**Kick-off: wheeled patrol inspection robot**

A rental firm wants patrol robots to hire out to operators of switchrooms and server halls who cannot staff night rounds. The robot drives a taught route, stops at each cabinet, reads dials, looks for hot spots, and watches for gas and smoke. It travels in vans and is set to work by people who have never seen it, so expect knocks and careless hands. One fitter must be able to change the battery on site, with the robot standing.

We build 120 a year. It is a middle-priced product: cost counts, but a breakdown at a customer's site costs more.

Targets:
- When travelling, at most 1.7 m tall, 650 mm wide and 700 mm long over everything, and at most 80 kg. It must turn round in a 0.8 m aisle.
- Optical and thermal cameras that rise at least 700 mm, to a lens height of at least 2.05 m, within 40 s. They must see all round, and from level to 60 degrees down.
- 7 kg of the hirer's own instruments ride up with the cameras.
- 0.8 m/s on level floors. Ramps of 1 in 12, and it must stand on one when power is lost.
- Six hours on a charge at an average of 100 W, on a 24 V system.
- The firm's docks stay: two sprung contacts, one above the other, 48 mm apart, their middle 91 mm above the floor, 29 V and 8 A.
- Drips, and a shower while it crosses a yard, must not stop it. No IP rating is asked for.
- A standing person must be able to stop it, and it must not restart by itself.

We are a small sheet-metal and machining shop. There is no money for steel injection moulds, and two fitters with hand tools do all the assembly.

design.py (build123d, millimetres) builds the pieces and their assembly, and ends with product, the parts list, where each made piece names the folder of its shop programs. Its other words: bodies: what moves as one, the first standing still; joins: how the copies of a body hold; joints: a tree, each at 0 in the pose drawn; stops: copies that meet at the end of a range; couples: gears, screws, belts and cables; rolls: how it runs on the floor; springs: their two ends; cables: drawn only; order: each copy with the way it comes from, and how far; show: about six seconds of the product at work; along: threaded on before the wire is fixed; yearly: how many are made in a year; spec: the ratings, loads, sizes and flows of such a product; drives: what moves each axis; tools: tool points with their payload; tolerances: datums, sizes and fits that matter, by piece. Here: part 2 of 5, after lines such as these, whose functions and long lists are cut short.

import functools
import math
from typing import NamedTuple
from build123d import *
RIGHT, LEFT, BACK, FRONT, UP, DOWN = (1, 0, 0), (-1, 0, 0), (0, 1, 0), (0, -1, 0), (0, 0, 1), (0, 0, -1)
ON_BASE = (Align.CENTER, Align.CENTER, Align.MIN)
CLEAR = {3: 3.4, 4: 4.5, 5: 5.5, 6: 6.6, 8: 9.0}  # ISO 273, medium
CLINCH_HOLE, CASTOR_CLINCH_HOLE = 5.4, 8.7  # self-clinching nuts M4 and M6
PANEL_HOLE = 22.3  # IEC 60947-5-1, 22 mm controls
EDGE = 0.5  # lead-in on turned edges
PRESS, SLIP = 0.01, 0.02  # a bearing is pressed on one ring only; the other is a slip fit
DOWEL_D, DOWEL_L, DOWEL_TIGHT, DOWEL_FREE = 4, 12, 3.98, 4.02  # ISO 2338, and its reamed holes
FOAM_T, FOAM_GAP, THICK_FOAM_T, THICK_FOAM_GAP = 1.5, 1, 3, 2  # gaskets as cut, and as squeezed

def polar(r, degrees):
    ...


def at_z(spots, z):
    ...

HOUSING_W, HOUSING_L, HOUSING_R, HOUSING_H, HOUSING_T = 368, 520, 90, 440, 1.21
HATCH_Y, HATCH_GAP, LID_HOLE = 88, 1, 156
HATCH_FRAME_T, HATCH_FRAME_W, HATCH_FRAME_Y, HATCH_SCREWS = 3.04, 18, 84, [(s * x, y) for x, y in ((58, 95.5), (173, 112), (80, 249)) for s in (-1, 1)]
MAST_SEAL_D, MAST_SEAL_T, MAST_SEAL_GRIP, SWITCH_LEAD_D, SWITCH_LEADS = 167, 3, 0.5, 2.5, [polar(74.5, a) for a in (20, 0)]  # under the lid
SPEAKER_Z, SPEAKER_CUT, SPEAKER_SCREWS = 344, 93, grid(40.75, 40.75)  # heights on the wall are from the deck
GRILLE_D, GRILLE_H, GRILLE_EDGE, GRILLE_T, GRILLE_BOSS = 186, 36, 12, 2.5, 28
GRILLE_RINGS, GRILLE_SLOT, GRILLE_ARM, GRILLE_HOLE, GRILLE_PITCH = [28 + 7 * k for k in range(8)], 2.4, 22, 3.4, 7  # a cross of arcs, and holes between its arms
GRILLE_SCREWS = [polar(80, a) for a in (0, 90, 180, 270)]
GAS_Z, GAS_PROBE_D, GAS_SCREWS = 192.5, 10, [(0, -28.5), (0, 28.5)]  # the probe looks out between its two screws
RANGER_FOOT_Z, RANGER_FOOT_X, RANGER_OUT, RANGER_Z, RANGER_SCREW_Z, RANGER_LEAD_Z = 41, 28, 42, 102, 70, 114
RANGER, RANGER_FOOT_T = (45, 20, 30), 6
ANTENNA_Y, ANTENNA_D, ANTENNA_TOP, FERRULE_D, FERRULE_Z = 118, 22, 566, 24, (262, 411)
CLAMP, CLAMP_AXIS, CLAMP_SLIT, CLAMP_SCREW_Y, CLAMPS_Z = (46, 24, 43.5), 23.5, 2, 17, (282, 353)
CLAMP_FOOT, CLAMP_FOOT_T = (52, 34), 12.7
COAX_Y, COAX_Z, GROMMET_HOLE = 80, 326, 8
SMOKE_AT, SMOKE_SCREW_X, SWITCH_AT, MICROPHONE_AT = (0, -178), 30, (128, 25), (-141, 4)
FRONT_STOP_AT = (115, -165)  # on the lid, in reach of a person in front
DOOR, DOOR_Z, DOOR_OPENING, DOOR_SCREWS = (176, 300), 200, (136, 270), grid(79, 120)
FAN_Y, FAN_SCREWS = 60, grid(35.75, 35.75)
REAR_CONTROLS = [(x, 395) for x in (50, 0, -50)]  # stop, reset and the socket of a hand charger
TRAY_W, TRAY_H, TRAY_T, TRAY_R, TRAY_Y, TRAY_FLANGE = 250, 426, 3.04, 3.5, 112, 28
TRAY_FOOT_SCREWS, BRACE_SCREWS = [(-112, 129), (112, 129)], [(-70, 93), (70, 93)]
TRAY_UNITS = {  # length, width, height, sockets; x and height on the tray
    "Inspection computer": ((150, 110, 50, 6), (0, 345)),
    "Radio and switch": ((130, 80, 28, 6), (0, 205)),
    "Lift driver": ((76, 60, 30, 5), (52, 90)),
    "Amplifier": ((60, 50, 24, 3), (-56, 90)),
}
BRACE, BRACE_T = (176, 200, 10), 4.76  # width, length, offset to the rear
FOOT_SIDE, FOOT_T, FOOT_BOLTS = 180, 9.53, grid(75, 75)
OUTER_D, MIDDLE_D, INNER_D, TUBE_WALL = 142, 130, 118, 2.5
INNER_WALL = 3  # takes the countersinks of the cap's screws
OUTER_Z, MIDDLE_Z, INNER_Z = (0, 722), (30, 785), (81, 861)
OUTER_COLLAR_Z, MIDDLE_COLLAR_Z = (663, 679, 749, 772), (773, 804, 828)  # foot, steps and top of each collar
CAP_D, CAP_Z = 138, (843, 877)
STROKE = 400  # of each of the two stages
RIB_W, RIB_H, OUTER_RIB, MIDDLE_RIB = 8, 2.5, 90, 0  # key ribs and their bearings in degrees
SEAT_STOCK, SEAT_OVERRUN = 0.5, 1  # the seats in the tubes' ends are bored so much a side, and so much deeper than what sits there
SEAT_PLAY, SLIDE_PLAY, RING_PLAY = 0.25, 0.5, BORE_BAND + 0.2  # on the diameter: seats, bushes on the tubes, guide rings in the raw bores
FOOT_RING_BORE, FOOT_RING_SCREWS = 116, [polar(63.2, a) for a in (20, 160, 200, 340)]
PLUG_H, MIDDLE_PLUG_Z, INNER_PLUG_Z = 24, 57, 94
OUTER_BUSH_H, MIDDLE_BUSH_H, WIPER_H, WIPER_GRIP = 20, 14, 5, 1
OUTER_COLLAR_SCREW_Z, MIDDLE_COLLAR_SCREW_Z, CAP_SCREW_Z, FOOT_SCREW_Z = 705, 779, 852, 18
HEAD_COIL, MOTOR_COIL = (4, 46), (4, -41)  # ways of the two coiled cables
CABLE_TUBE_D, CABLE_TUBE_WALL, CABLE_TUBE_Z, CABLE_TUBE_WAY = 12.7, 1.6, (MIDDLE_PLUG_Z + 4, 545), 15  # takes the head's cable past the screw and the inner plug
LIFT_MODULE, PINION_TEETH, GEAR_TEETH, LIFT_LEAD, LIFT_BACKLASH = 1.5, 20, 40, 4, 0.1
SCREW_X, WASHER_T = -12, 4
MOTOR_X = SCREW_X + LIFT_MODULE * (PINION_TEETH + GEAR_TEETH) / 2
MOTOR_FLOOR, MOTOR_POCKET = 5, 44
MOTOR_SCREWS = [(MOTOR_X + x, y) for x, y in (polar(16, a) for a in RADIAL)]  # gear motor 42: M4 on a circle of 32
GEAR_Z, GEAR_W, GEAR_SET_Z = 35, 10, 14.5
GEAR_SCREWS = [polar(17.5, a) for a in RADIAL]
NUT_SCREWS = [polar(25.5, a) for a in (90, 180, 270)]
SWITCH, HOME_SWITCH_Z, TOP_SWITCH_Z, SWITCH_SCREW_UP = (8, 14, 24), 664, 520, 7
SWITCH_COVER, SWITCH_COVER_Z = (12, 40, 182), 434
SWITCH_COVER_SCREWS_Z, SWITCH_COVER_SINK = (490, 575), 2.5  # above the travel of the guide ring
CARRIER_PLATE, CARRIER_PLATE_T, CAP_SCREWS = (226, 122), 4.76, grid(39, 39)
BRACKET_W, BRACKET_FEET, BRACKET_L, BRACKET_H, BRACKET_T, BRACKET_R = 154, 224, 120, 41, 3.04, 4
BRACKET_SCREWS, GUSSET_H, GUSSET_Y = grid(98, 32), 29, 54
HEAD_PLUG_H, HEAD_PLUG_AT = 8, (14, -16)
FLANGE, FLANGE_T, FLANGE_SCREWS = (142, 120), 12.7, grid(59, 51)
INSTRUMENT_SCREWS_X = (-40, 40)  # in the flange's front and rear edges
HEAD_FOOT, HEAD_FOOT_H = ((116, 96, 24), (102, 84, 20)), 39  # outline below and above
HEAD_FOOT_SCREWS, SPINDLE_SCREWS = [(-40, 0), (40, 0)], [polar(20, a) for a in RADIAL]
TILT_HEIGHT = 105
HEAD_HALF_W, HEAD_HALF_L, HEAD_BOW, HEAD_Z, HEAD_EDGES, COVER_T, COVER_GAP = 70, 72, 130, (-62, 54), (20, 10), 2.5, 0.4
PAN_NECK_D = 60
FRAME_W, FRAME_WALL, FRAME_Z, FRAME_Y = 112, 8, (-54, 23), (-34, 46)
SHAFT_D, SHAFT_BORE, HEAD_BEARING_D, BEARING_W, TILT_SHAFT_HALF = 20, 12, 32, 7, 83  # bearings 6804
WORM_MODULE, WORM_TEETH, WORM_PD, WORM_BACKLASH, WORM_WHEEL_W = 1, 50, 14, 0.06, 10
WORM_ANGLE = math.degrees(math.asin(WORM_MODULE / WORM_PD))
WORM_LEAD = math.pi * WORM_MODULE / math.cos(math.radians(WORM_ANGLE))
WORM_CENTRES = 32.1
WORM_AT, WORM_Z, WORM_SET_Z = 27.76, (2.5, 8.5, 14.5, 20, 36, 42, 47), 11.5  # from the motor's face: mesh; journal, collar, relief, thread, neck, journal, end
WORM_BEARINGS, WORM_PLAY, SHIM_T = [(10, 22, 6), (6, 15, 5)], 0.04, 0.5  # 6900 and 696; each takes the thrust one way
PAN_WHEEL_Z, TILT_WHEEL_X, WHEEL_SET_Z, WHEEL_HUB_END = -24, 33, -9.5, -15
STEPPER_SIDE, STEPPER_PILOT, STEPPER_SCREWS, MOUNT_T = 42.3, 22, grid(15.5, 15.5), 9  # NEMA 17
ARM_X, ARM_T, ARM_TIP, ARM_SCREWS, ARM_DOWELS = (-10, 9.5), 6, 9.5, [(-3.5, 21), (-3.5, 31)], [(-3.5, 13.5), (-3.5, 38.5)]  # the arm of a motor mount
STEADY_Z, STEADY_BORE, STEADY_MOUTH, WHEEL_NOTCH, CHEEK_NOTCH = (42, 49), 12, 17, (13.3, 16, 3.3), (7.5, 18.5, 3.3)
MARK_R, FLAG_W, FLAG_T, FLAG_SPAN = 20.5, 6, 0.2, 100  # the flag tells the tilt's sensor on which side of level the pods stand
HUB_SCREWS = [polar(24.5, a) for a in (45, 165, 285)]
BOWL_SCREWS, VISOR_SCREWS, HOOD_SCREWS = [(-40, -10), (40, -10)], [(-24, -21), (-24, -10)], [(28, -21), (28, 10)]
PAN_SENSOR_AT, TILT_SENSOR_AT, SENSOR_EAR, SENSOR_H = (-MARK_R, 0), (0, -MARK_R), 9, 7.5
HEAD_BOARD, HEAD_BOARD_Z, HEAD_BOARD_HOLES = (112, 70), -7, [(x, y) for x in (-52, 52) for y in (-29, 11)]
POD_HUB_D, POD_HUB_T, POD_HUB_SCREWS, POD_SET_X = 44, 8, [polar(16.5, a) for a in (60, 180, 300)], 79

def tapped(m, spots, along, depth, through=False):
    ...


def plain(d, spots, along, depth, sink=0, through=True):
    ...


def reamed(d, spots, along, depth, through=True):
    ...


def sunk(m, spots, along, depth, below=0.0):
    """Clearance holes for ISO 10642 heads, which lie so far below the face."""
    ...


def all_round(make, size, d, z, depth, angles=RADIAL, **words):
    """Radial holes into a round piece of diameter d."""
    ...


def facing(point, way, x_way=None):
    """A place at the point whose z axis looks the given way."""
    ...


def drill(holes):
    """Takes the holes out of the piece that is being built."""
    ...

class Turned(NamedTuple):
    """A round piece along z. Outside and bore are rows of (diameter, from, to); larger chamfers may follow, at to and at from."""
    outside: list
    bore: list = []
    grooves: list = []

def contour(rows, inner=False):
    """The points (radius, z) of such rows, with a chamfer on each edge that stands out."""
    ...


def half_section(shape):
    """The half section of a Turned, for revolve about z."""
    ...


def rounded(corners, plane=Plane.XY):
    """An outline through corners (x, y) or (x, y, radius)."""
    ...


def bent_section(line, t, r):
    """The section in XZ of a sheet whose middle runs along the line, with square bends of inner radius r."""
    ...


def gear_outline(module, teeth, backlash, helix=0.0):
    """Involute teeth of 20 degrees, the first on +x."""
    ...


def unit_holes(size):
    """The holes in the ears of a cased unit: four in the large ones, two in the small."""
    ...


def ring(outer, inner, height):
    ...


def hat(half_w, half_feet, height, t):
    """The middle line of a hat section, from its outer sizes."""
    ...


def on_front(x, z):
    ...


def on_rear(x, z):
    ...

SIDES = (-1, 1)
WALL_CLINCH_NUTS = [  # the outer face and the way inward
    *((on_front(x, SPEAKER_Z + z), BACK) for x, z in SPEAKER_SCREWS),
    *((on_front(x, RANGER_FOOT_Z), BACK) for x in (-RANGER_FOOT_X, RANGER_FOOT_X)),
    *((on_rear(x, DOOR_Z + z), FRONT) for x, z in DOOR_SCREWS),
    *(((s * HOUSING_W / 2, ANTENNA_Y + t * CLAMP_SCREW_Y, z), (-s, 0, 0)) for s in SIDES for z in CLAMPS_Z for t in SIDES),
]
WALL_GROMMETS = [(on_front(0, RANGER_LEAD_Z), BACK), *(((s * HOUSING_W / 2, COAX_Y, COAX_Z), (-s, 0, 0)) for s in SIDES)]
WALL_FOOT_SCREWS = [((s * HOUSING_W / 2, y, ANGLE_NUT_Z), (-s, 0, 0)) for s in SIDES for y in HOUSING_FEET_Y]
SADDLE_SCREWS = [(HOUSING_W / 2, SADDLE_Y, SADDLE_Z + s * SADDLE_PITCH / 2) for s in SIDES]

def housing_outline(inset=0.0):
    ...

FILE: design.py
def make_housing_wall():
    with BuildPart() as wall:
        with BuildSketch(Plane.XY.offset(THICK_FOAM_GAP)):
            add(housing_outline())
            add(housing_outline(HOUSING_T), mode=Mode.SUBTRACT)
        extrude(amount=HOUSING_H - THICK_FOAM_GAP)
        with BuildSketch(Plane.XZ.offset(-HOUSING_L / 2)):
            with Locations((0, DOOR_Z)):
                RectangleRounded(*DOOR_OPENING, 10)
        extrude(amount=2 * HOUSING_T, mode=Mode.SUBTRACT)
        for d, spots in ((CLINCH_HOLE, WALL_CLINCH_NUTS), (GROMMET_HOLE, WALL_GROMMETS), (CLEAR[4], WALL_FOOT_SCREWS)):
            drill(h for at, way in spots for h in plain(d, [at], way, HOUSING_T))
        drill(plain(SPEAKER_CUT, [on_front(0, SPEAKER_Z)], BACK, HOUSING_T))
        drill(plain(CLEAR[3], [on_front(x, SPEAKER_Z + z) for x, z in GRILLE_SCREWS], BACK, HOUSING_T))
        drill(plain(CLEAR[4], [on_front(x, GAS_Z + z) for x, z in GAS_SCREWS], BACK, HOUSING_T) + plain(GAS_PROBE_D + 0.6, [on_front(0, GAS_Z)], BACK, HOUSING_T))
        drill(plain(CLEAR[3], SADDLE_SCREWS, LEFT, HOUSING_T))
        drill(plain(PANEL_HOLE, [on_rear(*at) for at in REAR_CONTROLS], FRONT, HOUSING_T))
    return wall.part


SMOKE_SCREWS = [(SMOKE_AT[0] + s * SMOKE_SCREW_X, SMOKE_AT[1]) for s in SIDES]


def make_lid():
    with BuildPart() as lid:
        with BuildSketch():
            add(housing_outline())
            split(bisect_by=Plane.XZ.offset(-HATCH_Y))
            Circle(LID_HOLE / 2, mode=Mode.SUBTRACT)
            for spots, d in (([SWITCH_AT, MICROPHONE_AT, FRONT_STOP_AT], PANEL_HOLE), (SMOKE_SCREWS, CLEAR[4]), ([SMOKE_AT], 16)):
                with Locations(*spots):
                    Circle(d / 2, mode=Mode.SUBTRACT)
        extrude(amount=HOUSING_T)
    return lid.part


def make_mast_seal():
    """Bonded under the lid; its lip grips the outer tube, and the switch leads fill its two holes."""
    with BuildPart() as seal:
        with BuildSketch():
            Circle(MAST_SEAL_D / 2)
            Circle(OUTER_D / 2 - MAST_SEAL_GRIP, mode=Mode.SUBTRACT)
            with Locations(*SWITCH_LEADS):
                Circle(SWITCH_LEAD_D / 2, mode=Mode.SUBTRACT)
        extrude(amount=MAST_SEAL_T)
    return seal.part


def hatch_outline():
    with BuildSketch() as outline:
        add(housing_outline())
        split(bisect_by=Plane.XZ.offset(-HATCH_Y - HATCH_GAP), keep=Keep.BOTTOM)
        with Locations(*HATCH_SCREWS):
            Circle(CLEAR[3] / 2, mode=Mode.SUBTRACT)
    return outline.sketch


def hatch_opening():
    with BuildSketch() as opening:
        add(housing_outline(HOUSING_T + HATCH_FRAME_W))
        split(bisect_by=Plane.XZ.offset(-HATCH_FRAME_Y - HATCH_FRAME_W), keep=Keep.BOTTOM)
        fillet(opening.vertices().group_by(Axis.Y)[0], 8)
    return opening.sketch


def make_hatch():
    with BuildPart() as hatch:
        extrude(hatch_outline(), HOUSING_T)
    return hatch.part


def make_hatch_gasket():
    with BuildPart() as gasket:
        extrude(hatch_outline(), FOAM_T)
        extrude(hatch_opening(), FOAM_T, mode=Mode.SUBTRACT)
    return gasket.part


HATCH_FRAME_HOLES = tapped(3, at_z(HATCH_SCREWS, HATCH_FRAME_T), DOWN, HATCH_FRAME_T, True)


def make_hatch_frame():
    with BuildPart() as frame:
        with BuildSketch():
            add(housing_outline(HOUSING_T + 0.1))
            split(bisect_by=Plane.XZ.offset(-HATCH_FRAME_Y), keep=Keep.BOTTOM)
        extrude(amount=HATCH_FRAME_T)
        extrude(hatch_opening(), HATCH_FRAME_T, mode=Mode.SUBTRACT)
        drill(HATCH_FRAME_HOLES)
    return frame.part


def make_service_door():
    with BuildPart() as door:
        with BuildSketch():
            RectangleRounded(*DOOR, 8)
            for spots, d in ((DOOR_SCREWS, CLEAR[4]), ([(x, FAN_Y + y) for x, y in FAN_SCREWS], CLEAR[4])):
                with Locations(*spots):
                    Circle(d / 2, mode=Mode.SUBTRACT)
            with Locations((0, FAN_Y)):  # outlet of the fan
                with GridLocations(0, 7.5, 1, 9):
                    SlotOverall(58, 4.5, mode=Mode.SUBTRACT)
            with Locations((0, -85)):  # inlet
                with GridLocations(0, 9, 1, 6):
                    SlotOverall(100, 4.5, mode=Mode.SUBTRACT)
        extrude(amount=HOUSING_T)
    return door.part


TRAY_LINE = [(TRAY_FLANGE - TRAY_T, TRAY_T / 2), (-TRAY_T / 2, TRAY_T / 2), (-TRAY_T / 2, TRAY_H - TRAY_T / 2), (-TRAY_FLANGE, TRAY_H - TRAY_T / 2)]
TRAY_UNIT_SCREWS = [(x + u, z + v) for size, (x, z) in TRAY_UNITS.values() for u, v in unit_holes(size)]
TRAY_HOLES = tapped(3, [(0, -x, z) for x, z in TRAY_UNIT_SCREWS], LEFT, TRAY_T, True) + tapped(3, [(y - TRAY_Y, -x, TRAY_H) for x, y in BRACE_SCREWS], DOWN, TRAY_T, True)


def make_electronics_tray():
    """Its own x looks to the robot's rear."""
    with BuildPart() as tray:
        extrude(bent_section(TRAY_LINE, TRAY_T, TRAY_R), TRAY_W / 2, both=True)
        drill(plain(CLEAR[5], [(y - TRAY_Y, -x, 0) for x, y in TRAY_FOOT_SCREWS], UP, TRAY_T) + TRAY_HOLES)
    return tray.part


def make_mast_brace():
    with BuildPart() as plate:
        with BuildSketch() as outline:
            with Locations((0, BRACE[2])):
                RectangleRounded(*BRACE[:2], 10)
            Circle(OUTER_D / 2 + 0.2, mode=Mode.SUBTRACT)
            with Locations((OUTER_D / 2, 0)):  # way of the switch leads
                Circle(8, mode=Mode.SUBTRACT)
            fillet([v for v in outline.vertices() if abs(v.X - OUTER_D / 2) < 1 and abs(v.Y) > 7], 3)
            with Locations(*BRACE_SCREWS):
                Circle(CLEAR[3] / 2 + 0.25, mode=Mode.SUBTRACT)
        extrude(amount=BRACE_T)
    return plate.part


def make_grille():
    with BuildPart() as grille:
        Cylinder(GRILLE_D / 2, GRILLE_H, align=ON_BASE)
        fillet(grille.edges().group_by(Axis.Z)[-1], GRILLE_EDGE)
        offset(amount=-GRILLE_T, openings=grille.faces().sort_by(Axis.Z)[0])
        with BuildSketch(Plane.XY.offset(GRILLE_H)):
            for r in GRILLE_RINGS:
                arm = math.degrees(math.asin((GRILLE_ARM - GRILLE_SLOT) / 2 / r))
                count = int(math.radians(90 - 2 * arm) * r / GRILLE_PITCH) - 1
                for a in (0, 90, 180, 270):
                    SlotArc(Edge.make_circle(r, start_angle=a - arm, end_angle=a + arm), GRILLE_SLOT)
                    with Locations(*(polar(r, a + arm + (90 - 2 * arm) * (k + 1) / (count + 1)) for k in range(count))):
                        Circle(GRILLE_HOLE / 2)
        extrude(amount=-GRILLE_T - 0.1, mode=Mode.SUBTRACT)
        with Locations((0, 0, GRILLE_H)):
            Cone(GRILLE_BOSS / 2, GRILLE_BOSS / 4, 4, align=ON_BASE)
        fillet(grille.edges().group_by(Axis.Z)[-1], 8)
        for a in (0, 90, 180, 270):  # screw bosses, tied to the rim
            with Locations(Rot(0, 0, a) * Pos(GRILLE_SCREWS[0][0] + 3.5, 0, 0)):
                Box(16, 9, 14, align=ON_BASE)
        drill(plain(2.4, at_z(GRILLE_SCREWS, 0), UP, 11, through=False))
    return grille.part


RANGER_POST = 14


def make_sensor_bracket():
    """Built on the wall: z looks outward, y up."""
    with BuildPart() as bracket:
        with BuildSketch():
            SlotOverall(2 * RANGER_FOOT_X + 14, 14)
            Circle(17)
            with Locations((-RANGER_FOOT_X, 0), (RANGER_FOOT_X, 0)):
                Circle(CLEAR[4] / 2, mode=Mode.SUBTRACT)
        extrude(amount=RANGER_FOOT_T)
        Cone(12, 7, RANGER_OUT, align=ON_BASE)
        with Locations((0, 0, RANGER_OUT)):
            Sphere(12, rotation=(0, 0, 90))
        with BuildSketch(Plane.XZ):
            with Locations((0, RANGER_OUT)):
                RectangleRounded(RANGER_POST, RANGER_POST, 3)
        extrude(amount=-(RANGER_Z - RANGER[2] / 2 - RANGER_FOOT_Z))
        drill(plain(2.4, [(0, RANGER_SCREW_Z - RANGER_FOOT_Z, RANGER_OUT + RANGER_POST / 2)], DOWN, 10, through=False))
    return bracket.part


CLAMP_SCREWS = [(-CLAMP_SCREW_Y, 0), (CLAMP_SCREW_Y, 0)]


ANTENNA_CLAMP_HOLES = plain(CLEAR[4], at_z(CLAMP_SCREWS, CLAMP[2]), DOWN, CLAMP[2] - CLAMP_AXIS) + plain(CLEAR[4], at_z(CLAMP_SCREWS, 0), UP, CLAMP_AXIS)


def clamp_section():
    with BuildSketch(Plane.XZ) as section:
        RectangleRounded(CLAMP[0], CLAMP[2], 2, align=(Align.CENTER, Align.MIN))
        with Locations((0, CLAMP_AXIS)):
            Circle(FERRULE_D / 2 + 0.05, mode=Mode.SUBTRACT)
    return section.sketch.face()


def make_antenna_clamp():
    """A slit collar; the antenna lies along y, and the screw across the slit draws it shut."""
    with BuildPart() as clamp:
        extrude(clamp_section(), CLAMP[1] / 2, both=True)
        with Locations((0, 0, CLAMP_AXIS)):
            Box(CLAMP[0], CLAMP[1], CLAMP_SLIT, align=(Align.MIN, Align.CENTER, Align.CENTER), mode=Mode.SUBTRACT)
        drill(ANTENNA_CLAMP_HOLES)
    return clamp.part


CLAMP_FOOT_HOLES = plain(CLEAR[4], at_z(CLAMP_SCREWS, CLAMP_FOOT_T), DOWN, CLAMP_FOOT_T)


def make_clamp_foot():
    with BuildPart() as foot:
        with BuildSketch():
            RectangleRounded(*CLAMP_FOOT, 4)
        extrude(amount=CLAMP_FOOT_T)
        drill(CLAMP_FOOT_HOLES)
    return foot.part


# ---------------------------------------------------------------- mast
OUTER_BORE, MIDDLE_BORE, INNER_BORE = OUTER_D - 2 * TUBE_WALL, MIDDLE_D - 2 * TUBE_WALL, INNER_D - 2 * INNER_WALL
OUTER_SEAT, MIDDLE_SEAT, INNER_SEAT = (d + 2 * SEAT_STOCK for d in (OUTER_BORE, MIDDLE_BORE, INNER_BORE))
FIXED_SCREW_D, FIXED_SCREW_AF, HOLLOW_SCREW_D, JOURNAL_D, LIFT_BEARING_D, NUT_D = 16, 12, 32, 25, 37, 40  # Tr16x4 LH, Tr32x4, bearings 6805
MAST_FOOT_HOLES = sunk(5, at_z(FOOT_RING_SCREWS, 0), UP, FOOT_T, 0.2) + tapped(12, at_z([HEAD_COIL, MOTOR_COIL], 0), UP, FOOT_T, True)


def make_mast_foot():
    with BuildPart() as plate:
        with BuildSketch():
            RectangleRounded(FOOT_SIDE, FOOT_SIDE, 12)
            with Locations(*FOOT_BOLTS):
                Circle(CLEAR[8] / 2, mode=Mode.SUBTRACT)
            with Locations((SCREW_X, 0)):  # holds the fixed screw by its flats
                RectangleRounded(FIXED_SCREW_D + 0.6, FIXED_SCREW_AF + 0.3, 2, mode=Mode.SUBTRACT)
        extrude(amount=FOOT_T)
        drill(MAST_FOOT_HOLES)
    return plate.part


FOOT_RING = Turned([(OUTER_SEAT - SEAT_PLAY, 0, MIDDLE_Z[0])], [(FOOT_RING_BORE, 0, MIDDLE_Z[0])])
FOOT_RING_HOLES = tapped(5, at_z(FOOT_RING_SCREWS, 0), UP, 12)
FOOT_RING_RADIAL = all_round(tapped, 5, OUTER_SEAT, FOOT_SCREW_Z, (OUTER_SEAT - FOOT_RING_BORE) / 2, through=True)


def make_foot_ring():
    with BuildPart() as part:
        revolve(half_section(FOOT_RING), Axis.Z)
        drill(FOOT_RING_HOLES + FOOT_RING_RADIAL)
    return part.part


class Tube(NamedTuple):
    """A mast tube: outside, raw bore, length, the bearing of its key rib, and its seats as (end, depth of what sits there)."""
    d: float
    bore: float
    length: float
    rib: float | None
    seats: list


CAP_SEAT, CAP_H = INNER_Z[1] - CAP_Z[0], CAP_Z[1] - CAP_Z[0]
OUTER_L, MIDDLE_L, INNER_L = (top - foot for foot, top in (OUTER_Z, MIDDLE_Z, INNER_Z))
OUTER_TUBE = Tube(OUTER_D, OUTER_BORE, OUTER_L, OUTER_RIB, [(0, MIDDLE_Z[0])])
MIDDLE_TUBE = Tube(MIDDLE_D, MIDDLE_BORE, MIDDLE_L, MIDDLE_RIB, [(0, MIDDLE_PLUG_Z + PLUG_H - MIDDLE_Z[0])])
INNER_TUBE = Tube(INNER_D, INNER_BORE, INNER_L, None, [(0, INNER_PLUG_Z + PLUG_H - INNER_Z[0]), (INNER_L, CAP_SEAT)])


def tube_section(shape):
    with BuildSketch() as section:
        Circle(shape.d / 2)
        Circle(shape.bore / 2, mode=Mode.SUBTRACT)
        if shape.rib is not None:
            with Locations(Rot(0, 0, shape.rib) * Pos(shape.bore / 2 - RIB_H, 0)):
                Rectangle(RIB_H + 1, RIB_W, align=(Align.MIN, Align.CENTER))
    return section.sketch.face()


def tube_seat(shape, end, depth):
    """The points (radius, z) of a bored seat, from its lead-in to the cone in which it runs out past the rib."""
    r, depth, cone = shape.bore / 2 + SEAT_STOCK, depth + SEAT_OVERRUN, 2 * SEAT_STOCK + RIB_H * (shape.rib is not None)
    return [(radius, abs(end - z)) for radius, z in ((r + EDGE, 0), (r, EDGE), (r, depth), (r - cone, depth + cone))]


def mast_tube(shape, holes):
    with BuildPart() as tube:
        extrude(tube_section(shape), shape.length)
        for end, depth in shape.seats:
            seat = tube_seat(shape, end, depth)
            revolve(rounded([(0, end), *seat, (0, seat[-1][1])], Plane.XZ), Axis.Z, mode=Mode.SUBTRACT)
        drill(holes)
    return tube.part


MAGNETS_Z = (HOME_SWITCH_Z, TOP_SWITCH_Z - STROKE)
OUTER_TUBE_HOLES = [
    *all_round(plain, CLEAR[5], OUTER_D, FOOT_SCREW_Z, TUBE_WALL),
    *all_round(tapped, 3, OUTER_D, OUTER_COLLAR_SCREW_Z, TUBE_WALL, through=True),
    *(h for z in (TOP_SWITCH_Z + SWITCH_SCREW_UP, *SWITCH_COVER_SCREWS_Z) for h in all_round(tapped, 3, OUTER_D, z, TUBE_WALL, [0], through=True)),
]
MIDDLE_TUBE_HOLES = [
    *all_round(plain, CLEAR[3], MIDDLE_D, MIDDLE_PLUG_Z + PLUG_H / 2 - MIDDLE_Z[0], TUBE_WALL),
    *all_round(tapped, 3, MIDDLE_D, MIDDLE_COLLAR_SCREW_Z - MIDDLE_Z[0], TUBE_WALL, through=True),
    *(h for z in MAGNETS_Z for h in all_round(plain, 6.1, MIDDLE_D, z - MIDDLE_Z[0], TUBE_WALL + RIB_H, [MIDDLE_RIB])),
]
INNER_TUBE_HOLES = all_round(plain, CLEAR[3], INNER_D, INNER_PLUG_Z + PLUG_H / 2 - INNER_Z[0], INNER_WALL) + all_round(sunk, 3, INNER_D, CAP_SCREW_Z - INNER_Z[0], INNER_WALL)


def make_outer_tube():
    return mast_tube(OUTER_TUBE, OUTER_TUBE_HOLES)


def make_middle_tube():
    return mast_tube(MIDDLE_TUBE, MIDDLE_TUBE_HOLES)


def make_inner_tube():
    return mast_tube(INNER_TUBE, INNER_TUBE_HOLES)


PLUG_THREAD, RING_SINK, RING_GAP = 9, 0.25, RIB_W + 0.3
MIDDLE_PLUG = Turned([(MIDDLE_SEAT - SEAT_PLAY, 0, PLUG_H)])
MIDDLE_PLUG_BORE, MOTOR_PILOT, LIFT_SEAT = 33, 25.1, LIFT_BEARING_D + SLIP
MIDDLE_PLUG_HOLES = plain(CLEAR[4], at_z(MOTOR_SCREWS, MOTOR_FLOOR), DOWN, MOTOR_FLOOR)
MIDDLE_PLUG_RADIAL = all_round(tapped, 3, MIDDLE_SEAT, PLUG_H / 2, PLUG_THREAD)
MIDDLE_PLUG_GLAND = tapped(12, at_z([MOTOR_COIL], 0), UP, PLUG_H, True)
CABLE_TUBE_SEAT, CABLE_TUBE_BORE, CABLE_TUBE_DEPTH = CABLE_TUBE_D + 0.1, CABLE_TUBE_D - 2 * CABLE_TUBE_WALL, MIDDLE_PLUG_Z + PLUG_H - CABLE_TUBE_Z[0]


def make_middle_plug():
    with BuildPart() as plug:
        revolve(half_section(MIDDLE_PLUG), Axis.Z)
        drill(plain(MIDDLE_PLUG_BORE, [(SCREW_X, 0, 0)], UP, PLUG_H) + plain(CABLE_TUBE_BORE, at_z([HEAD_COIL], 0), UP, PLUG_H))
        drill(plain(CABLE_TUBE_SEAT, at_z([HEAD_COIL], PLUG_H), DOWN, CABLE_TUBE_DEPTH, CABLE_TUBE_SEAT + 2 * EDGE, False))
        for z, way in ((0, UP), (PLUG_H, DOWN)):  # bearing seats
            drill(plain(LIFT_SEAT, [(SCREW_X, 0, z)], way, BEARING_W, LIFT_BEARING_D + 2 * EDGE, False))
        drill(plain(MOTOR_POCKET, [(MOTOR_X, 0, MOTOR_FLOOR)], UP, PLUG_H, through=False) + plain(MOTOR_PILOT, [(MOTOR_X, 0, 0)], UP, MOTOR_FLOOR))
        drill(MIDDLE_PLUG_HOLES + MIDDLE_PLUG_RADIAL + MIDDLE_PLUG_GLAND)
    return plug.part


def make_cable_tube():
    return ring(CABLE_TUBE_D, CABLE_TUBE_BORE, CABLE_TUBE_Z[1] - CABLE_TUBE_Z[0])


INNER_PLUG = Turned([(INNER_SEAT - SEAT_PLAY, 0, PLUG_H)])
INNER_PLUG_HOLES = plain(CLEAR[4], [(SCREW_X + x, y, PLUG_H) for x, y in NUT_SCREWS], DOWN, PLUG_H)
INNER_PLUG_RADIAL = all_round(tapped, 3, INNER_SEAT, PLUG_H / 2, PLUG_THREAD)
NUT_SEAT, MOTOR_BAY = NUT_D + 0.1, 45  # the motor passes the inner plug in this bay


def motor_bay():
    with BuildSketch() as bay:
        with Locations((MOTOR_X + 20, 0)):
            SlotCenterToCenter(40, MOTOR_BAY)
    return bay.sketch


def make_inner_plug():
    with BuildPart() as plug:
        revolve(half_section(INNER_PLUG), Axis.Z)
        extrude(motor_bay(), PLUG_H, mode=Mode.SUBTRACT)
        drill(plain(NUT_SEAT, [(SCREW_X, 0, 0)], UP, PLUG_H) + plain(CABLE_TUBE_WAY, at_z([HEAD_COIL], PLUG_H), DOWN, PLUG_H, CABLE_TUBE_WAY + 2 * EDGE))
        drill(INNER_PLUG_HOLES + INNER_PLUG_RADIAL)
    return plug.part


MIDDLE_GUIDE_RING = Turned([(OUTER_BORE - RING_PLAY, 0, PLUG_H)], [(MIDDLE_D + SEAT_PLAY, 0, PLUG_H)])
INNER_GUIDE_RING = Turned([(MIDDLE_BORE - RING_PLAY, 0, PLUG_H)], [(INNER_D + SEAT_PLAY, 0, PLUG_H)])


def ring_holes(shape):
    return all_round(sunk, 3, shape.outside[0][0], PLUG_H / 2, (shape.outside[0][0] - shape.bore[0][0]) / 2, below=RING_SINK)


def guide_ring(shape, rib):
    """An open ring; its ends run on the flanks of the next tube's rib."""
    with BuildPart() as part:
        revolve(half_section(shape), Axis.Z)
        with Locations(Rot(0, 0, rib) * Pos(shape.bore[0][0] / 2, 0)):
            Box(20, RING_GAP, PLUG_H, align=ON_BASE, mode=Mode.SUBTRACT)
        drill(ring_holes(shape))
    return part.part


def make_middle_guide_ring():
    return guide_ring(MIDDLE_GUIDE_RING, OUTER_RIB)


def make_inner_guide_ring():
    return guide_ring(INNER_GUIDE_RING, MIDDLE_RIB)


def turned(shape, holes=()):
    with BuildPart() as part:
        revolve(half_section(shape), Axis.Z)
        drill(holes)
    return part.part


def collar_bore(tube, runner, bush_top, top):
    """Seat for tube and bush, seat for the felt wiper, and the lip."""
    return [(tube + SEAT_PLAY, 0, bush_top), (runner + 6, bush_top, bush_top + WIPER_H), (runner + 1.5, bush_top + WIPER_H, top)]


BAND, OUTER_STEP, OUTER_TOP = (z - OUTER_COLLAR_Z[0] for z in OUTER_COLLAR_Z[1:])
MIDDLE_STEP, MIDDLE_TOP = (z - MIDDLE_COLLAR_Z[0] for z in MIDDLE_COLLAR_Z[1:])
OUTER_COLLAR = Turned([(152, 0, BAND, 1), (149, BAND, OUTER_STEP, 3), (141, OUTER_STEP, OUTER_TOP, 2)], collar_bore(OUTER_D, MIDDLE_D, OUTER_Z[1] + OUTER_BUSH_H - OUTER_COLLAR_Z[0], OUTER_TOP))
MIDDLE_COLLAR = Turned([(137, 0, MIDDLE_STEP, 2.5), (128, MIDDLE_STEP, MIDDLE_TOP, 2)], collar_bore(MIDDLE_D, INNER_D, MIDDLE_Z[1] + MIDDLE_BUSH_H - MIDDLE_COLLAR_Z[0], MIDDLE_TOP))
OUTER_COLLAR_HOLES = all_round(sunk, 3, OUTER_COLLAR.outside[1][0], OUTER_COLLAR_SCREW_Z - OUTER_COLLAR_Z[0], 3.5) + all_round(tapped, 3, OUTER_COLLAR.outside[0][0], HOME_SWITCH_Z + SWITCH_SCREW_UP - OUTER_COLLAR_Z[0], 5, [0], through=True)
MIDDLE_COLLAR_HOLES = all_round(sunk, 3, MIDDLE_COLLAR.outside[0][0], MIDDLE_COLLAR_SCREW_Z - MIDDLE_COLLAR_Z[0], 3.5)
OUTER_BUSH = Turned([(OUTER_D, 0, OUTER_BUSH_H)], [(MIDDLE_D + SLIDE_PLAY, 0, OUTER_BUSH_H)])
MIDDLE_BUSH = Turned([(MIDDLE_D, 0, MIDDLE_BUSH_H)], [(INNER_D + SLIDE_PLAY, 0, MIDDLE_BUSH_H)])
MAST_CAP = Turned([(INNER_SEAT - SEAT_PLAY, 0, CAP_SEAT), (CAP_D, CAP_SEAT, CAP_H, 1.5)], [(96, 0, CAP_H - 6), (80, CAP_H - 6, CAP_H)])
MAST_CAP_HOLES = tapped(5, at_z(CAP_SCREWS, CAP_H), DOWN, 10) + all_round(tapped, 3, INNER_SEAT, CAP_SCREW_Z - CAP_Z[0], 8.5, through=True)


def make_outer_collar():
    return turned(OUTER_COLLAR, OUTER_COLLAR_HOLES)


def make_middle_collar():
    return turned(MIDDLE_COLLAR, MIDDLE_COLLAR_HOLES)


def make_outer_bush():
    return turned(OUTER_BUSH)


def make_middle_bush():
    return turned(MIDDLE_BUSH)


def make_outer_wiper():
    return ring(MIDDLE_D + 6, MIDDLE_D - WIPER_GRIP, WIPER_H)


def make_middle_wiper():
    return ring(INNER_D + 6, INNER_D - WIPER_GRIP, WIPER_H)


def make_mast_cap():
    return turned(MAST_CAP, MAST_CAP_HOLES)


def tip_d(teeth):
    return LIFT_MODULE * (teeth + 2)


GEAR_H = MIDDLE_PLUG_Z - GEAR_Z
LIFT_GEAR = Turned([(tip_d(GEAR_TEETH), 0, GEAR_W), (43, GEAR_W, GEAR_H - 3), (28.5, GEAR_H - 3, GEAR_H)], [(JOURNAL_D + 0.04, 0, GEAR_H)])
LIFT_GEAR_HOLES = tapped(4, at_z(GEAR_SCREWS, 0), UP, 8) + all_round(tapped, 4, 43, GEAR_SET_Z, 9, [180], through=True)
LIFT_PINION = Turned([(tip_d(PINION_TEETH), 0, GEAR_W), (21, GEAR_W, GEAR_H - 3)], [(8.02, 0, GEAR_H - 3)])
LIFT_PINION_HOLES = all_round(tapped, 4, 21, GEAR_SET_Z, 7, [0], through=True)


def spur_gear(shape, teeth, turn, holes):
    with BuildPart() as gear:
        revolve(half_section(shape), Axis.Z)
        with BuildSketch():
            Circle(tip_d(teeth) / 2 + 1)
            add(Rot(0, 0, turn) * gear_outline(LIFT_MODULE, teeth, LIFT_BACKLASH), mode=Mode.SUBTRACT)
        extrude(amount=GEAR_W, mode=Mode.SUBTRACT)
        drill(holes)
    return gear.part


def make_lift_gear():
    return spur_gear(LIFT_GEAR, GEAR_TEETH, 0, LIFT_GEAR_HOLES)


def make_lift_pinion():
    return spur_gear(LIFT_PINION, PINION_TEETH, 180 / PINION_TEETH, LIFT_PINION_HOLES)


def make_switch_cover():
    """Built about the mast's axis."""
    out, half_w, h = OUTER_D / 2 + SWITCH_COVER[0], SWITCH_COVER[1] / 2, SWITCH_COVER[2]
    with BuildPart() as cover:
        extrude(rounded([(60, 0), (out, 0), (out, h - 22, 20), (OUTER_D / 2 - 4, h), (60, h)], Plane.XZ), half_w, both=True)
        fillet([e for e in cover.edges() if abs(e.center().Y) > half_w - 0.01 and e.center().X > 70 and e.center().Z > 1 and abs((e @ 0 - e @ 1).Z) > 1], 5)
        with Locations((OUTER_D / 2, 0, 0)):  # room for the switch and its lead
            Box(2 * SWITCH[0] + 4, SWITCH[1] + 6, h - 26, align=ON_BASE, mode=Mode.SUBTRACT)
        spots = [(out, 0, z - SWITCH_COVER_Z) for z in SWITCH_COVER_SCREWS_Z]
        with Locations(*(facing(at, LEFT) for at in spots)):
            Cylinder(4.5, SWITCH_COVER[0] + 1, align=ON_BASE)
        Cylinder(OUTER_D / 2, h, align=ON_BASE, mode=Mode.SUBTRACT)
        drill(plain(CLEAR[3] + 0.2, spots, LEFT, SWITCH_COVER[0]) + plain(6.6, spots, LEFT, SWITCH_COVER_SINK, through=False))
    return cover.part


def make_carrier_plate():
    with BuildPart() as plate:
        with BuildSketch():
            RectangleRounded(*CARRIER_PLATE, 6)
            for spots, d in (([HEAD_PLUG_AT], PANEL_HOLE), (CAP_SCREWS, CLEAR[5]), (BRACKET_SCREWS, CLEAR[4] + 0.5)):
                with Locations(*spots):
                    Circle(d / 2, mode=Mode.SUBTRACT)
        extrude(amount=CARRIER_PLATE_T)
    return plate.part


BRACKET_LINE = hat(BRACKET_W / 2, BRACKET_FEET / 2, BRACKET_H, BRACKET_T)


def make_head_bracket():
    with BuildPart() as bracket:
        extrude(bent_section(BRACKET_LINE, BRACKET_T, BRACKET_R), BRACKET_L / 2, both=True)
        with BuildSketch(Plane.XY.offset(BRACKET_H)):  # reaches the screws under the head's flange
            RectangleRounded(100, 64, 12)
        extrude(amount=-BRACKET_T, mode=Mode.SUBTRACT)
        drill(plain(CLINCH_HOLE, at_z(BRACKET_SCREWS, 0), UP, BRACKET_T) + plain(CLINCH_HOLE, at_z(FLANGE_SCREWS, BRACKET_H), DOWN, BRACKET_T))
    return bracket.part


def make_gusset():
    foot, clip = (BRACKET_FEET - BRACKET_W) / 2, BRACKET_R + 0.5
    with BuildPart() as gusset:
        extrude(rounded([(clip, 0), (foot, 0), (foot, 1.5), (1.5, GUSSET_H), (0, GUSSET_H), (0, clip)]), BRACKET_T)
    return gusset.part


# ---------------------------------------------------------------- head
SPINDLE_PILOT, SLIP_RING_D = 30, 22
HEAD_FLANGE_HOLES = plain(CLEAR[4], at_z(FLANGE_SCREWS + SPINDLE_SCREWS, FLANGE_T), DOWN, FLANGE_T) + plain(CLEAR[3], at_z(HEAD_FOOT_SCREWS, FLANGE_T), DOWN, FLANGE_T)
HEAD_FLANGE_HOLES += [h for s in SIDES for h in tapped(5, [(x, s * FLANGE[1] / 2, FLANGE_T / 2) for x in INSTRUMENT_SCREWS_X], (0, -s, 0), 10)]  # for the hirer's instruments alone
FLANGE_R, FLANGE_EDGE = 8, 1


def make_head_flange():
    with BuildPart() as plate:
        with BuildSketch():
            RectangleRounded(*FLANGE, FLANGE_R)
        extrude(amount=FLANGE_T)
        chamfer(plate.edges().group_by(Axis.Z)[-1], FLANGE_EDGE)
        drill(plain(SPINDLE_PILOT, [(0, 0, FLANGE_T)], DOWN, FLANGE_T, SPINDLE_PILOT + 2 * EDGE) + HEAD_FLANGE_HOLES)
    return plate.part


def make_head_foot():
    def frustum(inset):
        corners = lambda w, l, r: [(x * (w / 2 - inset), y * (l / 2 - inset), r - inset) for x, y in ((-1, -1), (1, -1), (1, 1), (-1, 1))]
        return [rounded(corners(*outline), Plane.XY.offset(z)) for outline, z in zip(HEAD_FOOT, (0, HEAD_FOOT_H - inset))]

    with BuildPart() as foot:
        loft(frustum(0), ruled=True)
        fillet(foot.edges().group_by(Axis.Z)[-1], 3)
        loft(frustum(COVER_T), ruled=True, mode=Mode.SUBTRACT)
        with Locations(*HEAD_FOOT_SCREWS):
            Cylinder(4.5, HEAD_FOOT_H - 1, align=ON_BASE)
        drill(plain(2.4, at_z(HEAD_FOOT_SCREWS, 0), UP, 10, through=False) + plain(PAN_NECK_D + 2, [(0, 0, HEAD_FOOT_H)], DOWN, COVER_T))
    return foot.part


# The spindle and the hub have their heights from the tilt axis.
PAN_BEARINGS_Z = (-68, PAN_WHEEL_Z + WHEEL_HUB_END - BEARING_W)
CLIP_GROOVE, CLIP_T, CLIP_SLOT = 19, 1.2, 1.3  # DIN 471, 20 x 1.2
PAN_CLIP_Z, SHAFT_FLAT, SLIP_RING_TOP = PAN_WHEEL_Z + WORM_WHEEL_W / 2, 1, -79
PAN_SPINDLE = Turned(
    [(SPINDLE_PILOT - 0.04, -TILT_HEIGHT - 4, -TILT_HEIGHT), (50, -TILT_HEIGHT, -97), (30, -97, -76), (25, -76, -69.5), (23.6, -69.5, PAN_BEARINGS_Z[0]), (SHAFT_D, PAN_BEARINGS_Z[0], PAN_CLIP_Z + 3.5)],
    [(SLIP_RING_D + 0.2, -TILT_HEIGHT - 4, SLIP_RING_TOP), (SHAFT_BORE, SLIP_RING_TOP, PAN_CLIP_Z + 3.5)],
    [(CLIP_GROOVE, PAN_CLIP_Z, PAN_CLIP_Z + CLIP_SLOT)],
)
SLIP_RING_SET_Z = -88
PAN_SPINDLE_HOLES = tapped(4, at_z(SPINDLE_SCREWS, -TILT_HEIGHT), UP, 8, True) + all_round(tapped, 3, 30, SLIP_RING_SET_Z, 4, [270], through=True)
FLAT_L = 7


def shaft_flats(spots):
    """Flats for set screws, on the -y side of a shaft along z."""
    with Locations(*((0, -SHAFT_D / 2, z) for z in spots)):
        Box(SHAFT_D, 2 * SHAFT_FLAT, FLAT_L, mode=Mode.SUBTRACT)


PAN_FLATS = [PAN_WHEEL_Z + WHEEL_SET_Z]


def make_pan_spindle():
    with BuildPart() as spindle:
        revolve(half_section(PAN_SPINDLE), Axis.Z)
        shaft_flats(PAN_FLATS)
        drill(PAN_SPINDLE_HOLES)
    return spindle.part


HUB_PILOT, HUB_FOOT_Z, HEAD_SEAT = 40, -74, HEAD_BEARING_D - PRESS
HUB_TOP_Z = PAN_BEARINGS_Z[1] + BEARING_W
PAN_HUB = Turned(
    [(PAN_NECK_D, HUB_FOOT_Z, FRAME_Z[0]), (HUB_PILOT - 0.04, FRAME_Z[0], HUB_TOP_Z)],
    [(HEAD_SEAT, HUB_FOOT_Z, PAN_BEARINGS_Z[0] + BEARING_W), (28.5, PAN_BEARINGS_Z[0] + BEARING_W, PAN_BEARINGS_Z[1]), (HEAD_SEAT, PAN_BEARINGS_Z[1], HUB_TOP_Z)],
)
PAN_HUB_HOLES = tapped(4, at_z(HUB_SCREWS, FRAME_Z[0]), DOWN, 10)


def make_pan_hub():
    return turned(PAN_HUB, PAN_HUB_HOLES)

TILT_SHAFT = Turned([(SHAFT_D, -TILT_SHAFT_HALF, TILT_SHAFT_HALF)], [(SHAFT_BORE, -TILT_SHAFT_HALF, TILT_SHAFT_HALF)], [(CLIP_GROOVE, -FRAME_W / 2 - CLIP_SLOT, -FRAME_W / 2), (CLIP_GROOVE, FRAME_W / 2, FRAME_W / 2 + CLIP_SLOT)])
TILT_FLATS = [-POD_SET_X, TILT_WHEEL_X - WHEEL_SET_Z, POD_SET_X]
TILT_CABLE_SLOT = (26, 9)


def make_tilt_shaft():
    with BuildPart() as shaft:
        revolve(half_section(TILT_SHAFT), Axis.Z)
        shaft_flats(TILT_FLATS)
        with BuildSketch(Plane.XZ):  # the pods' cables go in here
            SlotOverall(*TILT_CABLE_SLOT, rotation=90)
        extrude(amount=SHAFT_D, mode=Mode.SUBTRACT)
    return shaft.part


WHEEL_PD = WORM_MODULE * WORM_TEETH / math.cos(math.radians(WORM_ANGLE))
WHEEL_HUB_D = 30
WORM_WHEEL = Turned(
    [(23.6, WHEEL_HUB_END, WHEEL_HUB_END + 1.5), (WHEEL_HUB_D, WHEEL_HUB_END + 1.5, -WORM_WHEEL_W / 2), (WHEEL_PD + 2 * WORM_MODULE, -WORM_WHEEL_W / 2, WORM_WHEEL_W / 2)],
    [(SHAFT_D + 0.04, WHEEL_HUB_END, WORM_WHEEL_W / 2)],
)
WORM_WHEEL_HOLES = all_round(tapped, 4, WHEEL_HUB_D, WHEEL_SET_Z, 5, [180], through=True) + plain(3, [(0, MARK_R, WORM_WHEEL_W / 2)], DOWN, WORM_WHEEL_W)  # set screw; mark for the home sensor


@functools.cache
def make_worm_wheel():
    over = WORM_WHEEL_W / 2 + 1
    twist = math.degrees(over * math.tan(math.radians(WORM_ANGLE)) / (WHEEL_PD / 2))
    outline = Pos(0, 0, -over) * Rot(0, 0, -twist) * gear_outline(WORM_MODULE, WORM_TEETH, 0, WORM_ANGLE)
    teeth = Solid.extrude_linear_with_rotation(outline, (0, 0, 0), (0, 0, 2 * over), 2 * twist)
    with BuildPart() as wheel:
        add(teeth)
        revolve(half_section(Turned([(WORM_WHEEL.outside[2][0] + 0.04, -WORM_WHEEL_W / 2, WORM_WHEEL_W / 2)])), Axis.Z, mode=Mode.INTERSECT)
        revolve(half_section(Turned(WORM_WHEEL.outside[:2] + [(WHEEL_HUB_D + 2, -WORM_WHEEL_W / 2, 0)])), Axis.Z)
        bore = contour(WORM_WHEEL.bore, True)
        revolve(rounded([(0, bore[0][1]), *bore, (0, bore[-1][1])], Plane.XZ), Axis.Z, mode=Mode.SUBTRACT)
        drill(WORM_WHEEL_HOLES)
    return wheel.part


def make_home_flag():
    with BuildPart() as flag:
        revolve(rounded([(MARK_R + u * FLAG_W / 2, z) for u, z in ((-1, 0), (1, 0), (1, FLAG_T), (-1, FLAG_T))], Plane.XZ), Axis.Z, FLAG_SPAN)
    return flag.part


WORM_TIP, WORM_ROOT, WORM_HUB_D, WORM_BORE, WORM_BORE_L = WORM_PD + 2 * WORM_MODULE, WORM_PD - 2.5 * WORM_MODULE, 13, 5.02, 21
WORM_GAP = WORM_LEAD / 2 + WORM_BACKLASH - 2.5 * WORM_MODULE * math.tan(math.radians(20))  # at the root
WORM_RELIEF, WORM_NECK = WORM_ROOT - 0.3, 8.5
WORM_CHAMFER = (WORM_TIP - WORM_RELIEF) / 2  # both ends of the thread are cut back to below its root, so that it ends in no feather edge
WORM = Turned([
    (WORM_BEARINGS[0][0] + PRESS, *WORM_Z[0:2]),
    (WORM_HUB_D, *WORM_Z[1:3]),
    (WORM_RELIEF, *WORM_Z[2:4]),
    (WORM_TIP, *WORM_Z[3:5], WORM_CHAMFER, WORM_CHAMFER),
    (WORM_NECK, *WORM_Z[4:6]),
    (WORM_BEARINGS[1][0] + PRESS / 2, *WORM_Z[5:7]),
])
WORM_HOLES = all_round(tapped, 3, WORM_HUB_D, WORM_SET_Z, 5, [0], through=True)


@functools.cache
def make_worm():
    """Single start, right hand; heights are from the motor's face."""
    start = WORM_AT - 4 * WORM_LEAD
    depth = (WORM_TIP - WORM_ROOT) / 2 + 0.3
    flare = WORM_GAP / 2 + depth * math.tan(math.radians(20))
    gap = rounded([(WORM_ROOT / 2, start - WORM_GAP / 2), (WORM_ROOT / 2 + depth, start - flare), (WORM_ROOT / 2 + depth, start + flare), (WORM_ROOT / 2, start + WORM_GAP / 2)], Plane.XZ)
    turn = Solid.sweep(gap, Edge.make_helix(WORM_LEAD, WORM_LEAD, WORM_PD / 2, (0, 0, start)), is_frenet=True)
    with BuildPart() as worm:
        revolve(half_section(WORM), Axis.Z)
        for k in range(1, 8):
            add(Pos(0, 0, k * WORM_LEAD) * turn, mode=Mode.SUBTRACT, clean=False)
        drill(plain(WORM_BORE, [(0, 0, WORM_Z[0])], UP, WORM_BORE_L, WORM_BORE + 0.6, False) + WORM_HOLES)
    return worm.part


Z_BASE = FRAME_Z[0] + FRAME_WALL
FRAME_SHOULDER, MOUNT_BORE, MOUNT_BORE_H = 28.5, 8.5, 2.5
PAN_SENSOR_SCREW, TILT_SENSOR_SCREW = (-MARK_R - SENSOR_EAR, 0), (0, -MARK_R - SENSOR_EAR)
PAN_MOUNT_SCREWS, PAN_MOUNT_DOWELS = ([(z - WORM_AT, WORM_CENTRES - x, FRAME_Z[0]) for x, z in spots] for spots in (ARM_SCREWS, ARM_DOWELS))  # the dowels hold the mesh
TILT_MOUNT_SCREWS, TILT_MOUNT_DOWELS = ([(FRAME_W / 2, WORM_CENTRES - x, WORM_AT - z) for x, z in spots] for spots in (ARM_SCREWS, ARM_DOWELS))
FRAME_BASE_HOLES = [
    *plain(CLEAR[4], at_z(HUB_SCREWS, FRAME_Z[0]) + PAN_MOUNT_SCREWS, UP, FRAME_WALL),
    *tapped(3, at_z([*BOWL_SCREWS, PAN_SENSOR_SCREW], FRAME_Z[0]), UP, FRAME_WALL, True),
    *reamed(DOWEL_TIGHT, PAN_MOUNT_DOWELS, UP, FRAME_WALL),
]
FRAME_CHEEK_HOLES = {s: tapped(3, [(s * FRAME_W / 2, y, z) for y, z in VISOR_SCREWS + HOOD_SCREWS + [TILT_SENSOR_SCREW] * (s > 0)], (-s, 0, 0), FRAME_WALL, True) for s in SIDES}
FRAME_CHEEK_HOLES[1] += plain(CLEAR[4], TILT_MOUNT_SCREWS, LEFT, FRAME_WALL) + reamed(DOWEL_TIGHT, TILT_MOUNT_DOWELS, LEFT, FRAME_WALL)
FRAME_EDGE_HOLES = tapped(3, [(x, FRAME_Y[0], HEAD_BOARD_Z + z) for x, z in HEAD_BOARD_HOLES], BACK, 6)


def frame_section(stock=0.0):
    inner, outer = FRAME_W / 2 - FRAME_WALL, FRAME_W / 2 + stock
    return [(s * x, z) for s in SIDES for x, z in [(inner, Z_BASE), (inner, FRAME_Z[1]), (outer, FRAME_Z[1]), (outer, FRAME_Z[0])][::-s]]


def cheek_notch():
    """Clears the plate of the tilt mount."""
    y, z, r = CHEEK_NOTCH
    with BuildSketch(Plane.YZ.offset(FRAME_W / 2)) as notch:
        with Locations((y, z)):
            RectangleRounded(FRAME_Y[1] + 2 * r - y, 3 * r, r, align=(Align.MIN, Align.MIN))
    return notch.sketch


def make_head_frame():
    """A length of channel: its back carries the pan hub, its cheeks the tilt bearings."""
    x = FRAME_W / 2
    with BuildPart() as frame:
        extrude(rounded(frame_section(), Plane.XZ.offset(-FRAME_Y[1])), FRAME_Y[1] - FRAME_Y[0])
        drill(plain(HUB_PILOT, [(0, 0, FRAME_Z[0])], UP, FRAME_WALL, HUB_PILOT + 2 * EDGE))
        for s in SIDES:
            drill(plain(FRAME_SHOULDER, [(s * x, 0, 0)], (-s, 0, 0), FRAME_WALL))
            drill(plain(HEAD_SEAT, [(s * x, 0, 0)], (-s, 0, 0), BEARING_W, HEAD_BEARING_D + 2 * EDGE, False) + FRAME_CHEEK_HOLES[s])
        drill(plain(MOUNT_BORE, PAN_MOUNT_SCREWS, UP, MOUNT_BORE_H, through=False) + plain(MOUNT_BORE, TILT_MOUNT_SCREWS, LEFT, MOUNT_BORE_H, through=False))
        extrude(cheek_notch(), -FRAME_WALL, mode=Mode.SUBTRACT)
        drill(FRAME_BASE_HOLES + FRAME_EDGE_HOLES)
    return frame.part


# Motor mounts lie on the motor's face; their +x looks toward the worm wheel, and foot is the y of the frame's face.
MOUNT_HALF, PAN_FOOT, TILT_FOOT = 21, PAN_WHEEL_Z - Z_BASE, TILT_WHEEL_X - FRAME_W / 2 + FRAME_WALL
MOUNT_SEAT, STEADY_SEAT, STEADY_SHOULDER = WORM_BEARINGS[0][1] + SLIP, WORM_BEARINGS[1][1] + SLIP, WORM_Z[-1] + WORM_PLAY
MOUNT_HOLES = sunk(3, at_z(STEPPER_SCREWS, MOUNT_T), DOWN, MOUNT_T, 0.1)


def arm_holes(foot):
    screws, dowels = ([(x, foot, z) for x, z in spots] for spots in (ARM_SCREWS, ARM_DOWELS))
    way = (0, -math.copysign(1, foot), 0)
    return tapped(4, screws, way, ARM_T, True) + reamed(DOWEL_FREE, dowels, way, ARM_T)


def mount_outline(foot):
    h, top = MOUNT_HALF, max(foot, MOUNT_HALF)
    return rounded([(-h, -h, 2), (h, -h, 2), (h, top, 2), (-h, top, 2)])


def wheel_notch():
    x, width, r = WHEEL_NOTCH
    with BuildSketch() as notch:
        with Locations((x, 0)):
            RectangleRounded(MOUNT_HALF + r + 1 - x, width, r, align=(Align.MIN, Align.CENTER))
    return notch.sketch


def arm_outline(foot):
    (left, right), tip = ARM_X, -math.copysign(ARM_TIP, foot)
    return rounded([(left, tip, 2), (right, tip, 2), (right, foot), (left, foot)])


def motor_mount(foot):
    """The worm runs in two bearings: one in the plate, behind the motor's pilot, and one in the steady at the end of the arm."""
    floor = foot - math.copysign(ARM_T, foot)
    with BuildPart() as mount:
        extrude(mount_outline(foot), MOUNT_T)
        extrude(arm_outline(foot), STEADY_Z[1])
        with Locations((0, floor - math.copysign(20, foot), MOUNT_T)):
            Box(2 * MOUNT_HALF, 40, STEADY_Z[0] - MOUNT_T, align=ON_BASE, mode=Mode.SUBTRACT)
        extrude(wheel_notch(), MOUNT_T, mode=Mode.SUBTRACT)
        drill(plain(MOUNT_SEAT, [(0, 0, 0)], UP, MOUNT_T, MOUNT_SEAT + 2 * EDGE, False) + plain(STEADY_BORE, [(0, 0, STEADY_Z[0])], UP, STEADY_Z[1] - STEADY_Z[0]))
        drill(plain(STEADY_SEAT, [(0, 0, STEADY_Z[0])], UP, STEADY_SHOULDER - STEADY_Z[0], through=False))
        with Locations((0, 0, STEADY_Z[0])):  # lead-in, as a drill's point leaves it
            Cone(STEADY_MOUTH / 2, 0, STEADY_MOUTH / 2 * math.tan(math.radians(20)), align=ON_BASE, mode=Mode.SUBTRACT)
        drill(MOUNT_HOLES + arm_holes(foot))
    return mount.part


def make_pan_mount():
    return motor_mount(PAN_FOOT)


def make_tilt_mount():
    return motor_mount(TILT_FOOT)


@functools.cache
def head_form(inset=0.0):
    """The head's body as a solid: bowed in front and behind, flat toward the pods."""
    low, high, (r_low, r_high) = HEAD_Z[0] + inset, HEAD_Z[1] - inset, (r - inset for r in HEAD_EDGES)
    x, bow = HEAD_HALF_W - inset, HEAD_BOW - inset
    with BuildPart() as barrel:
        revolve(rounded([(0, low - 0.2), (bow, low - 0.2, r_low), (bow, high + 0.2, r_high), (0, high + 0.2)], Plane.XZ), Axis.Z)
    with BuildPart() as form:
        extrude(rounded([(-x, low, r_low), (x, low, r_low), (x, high, r_high), (-x, high, r_high)], Plane.XZ), HEAD_HALF_L + 1, both=True)
        for s in SIDES:
            add(Pos(0, s * (HEAD_BOW - HEAD_HALF_L), 0) * barrel.part, mode=Mode.INTERSECT)
    return form.part


def beyond_edge(edge, way, shift):
    """All that lies above (way 1) or below (way -1) one of the visor's arched edges, shifted up."""
    middle, side = (z + shift for z in edge)
    x = HEAD_HALF_W + 1
    with BuildPart() as room:
        with BuildSketch(Plane.XZ):
            with BuildLine():
                ThreePointArc((-x, side), (0, middle), (x, side))
                Polyline((x, side), (x, way * 90), (-x, way * 90), (-x, side))
            make_face()
        extrude(amount=90, both=True)
    return room.part


SEAL_D, SEAL_W = 26, 4  # lip seal G 20 x 26 x 4
SEAL_X = HEAD_HALF_W - 2 - SEAL_W
O_RING_D, O_RING_CORD, O_RING_GROOVE, SEAL_BED, SEAL_BOSS_D = 30, 2, (-0.3, 2.35), 33.2, 38  # the covers close on an O-ring round each seal's housing
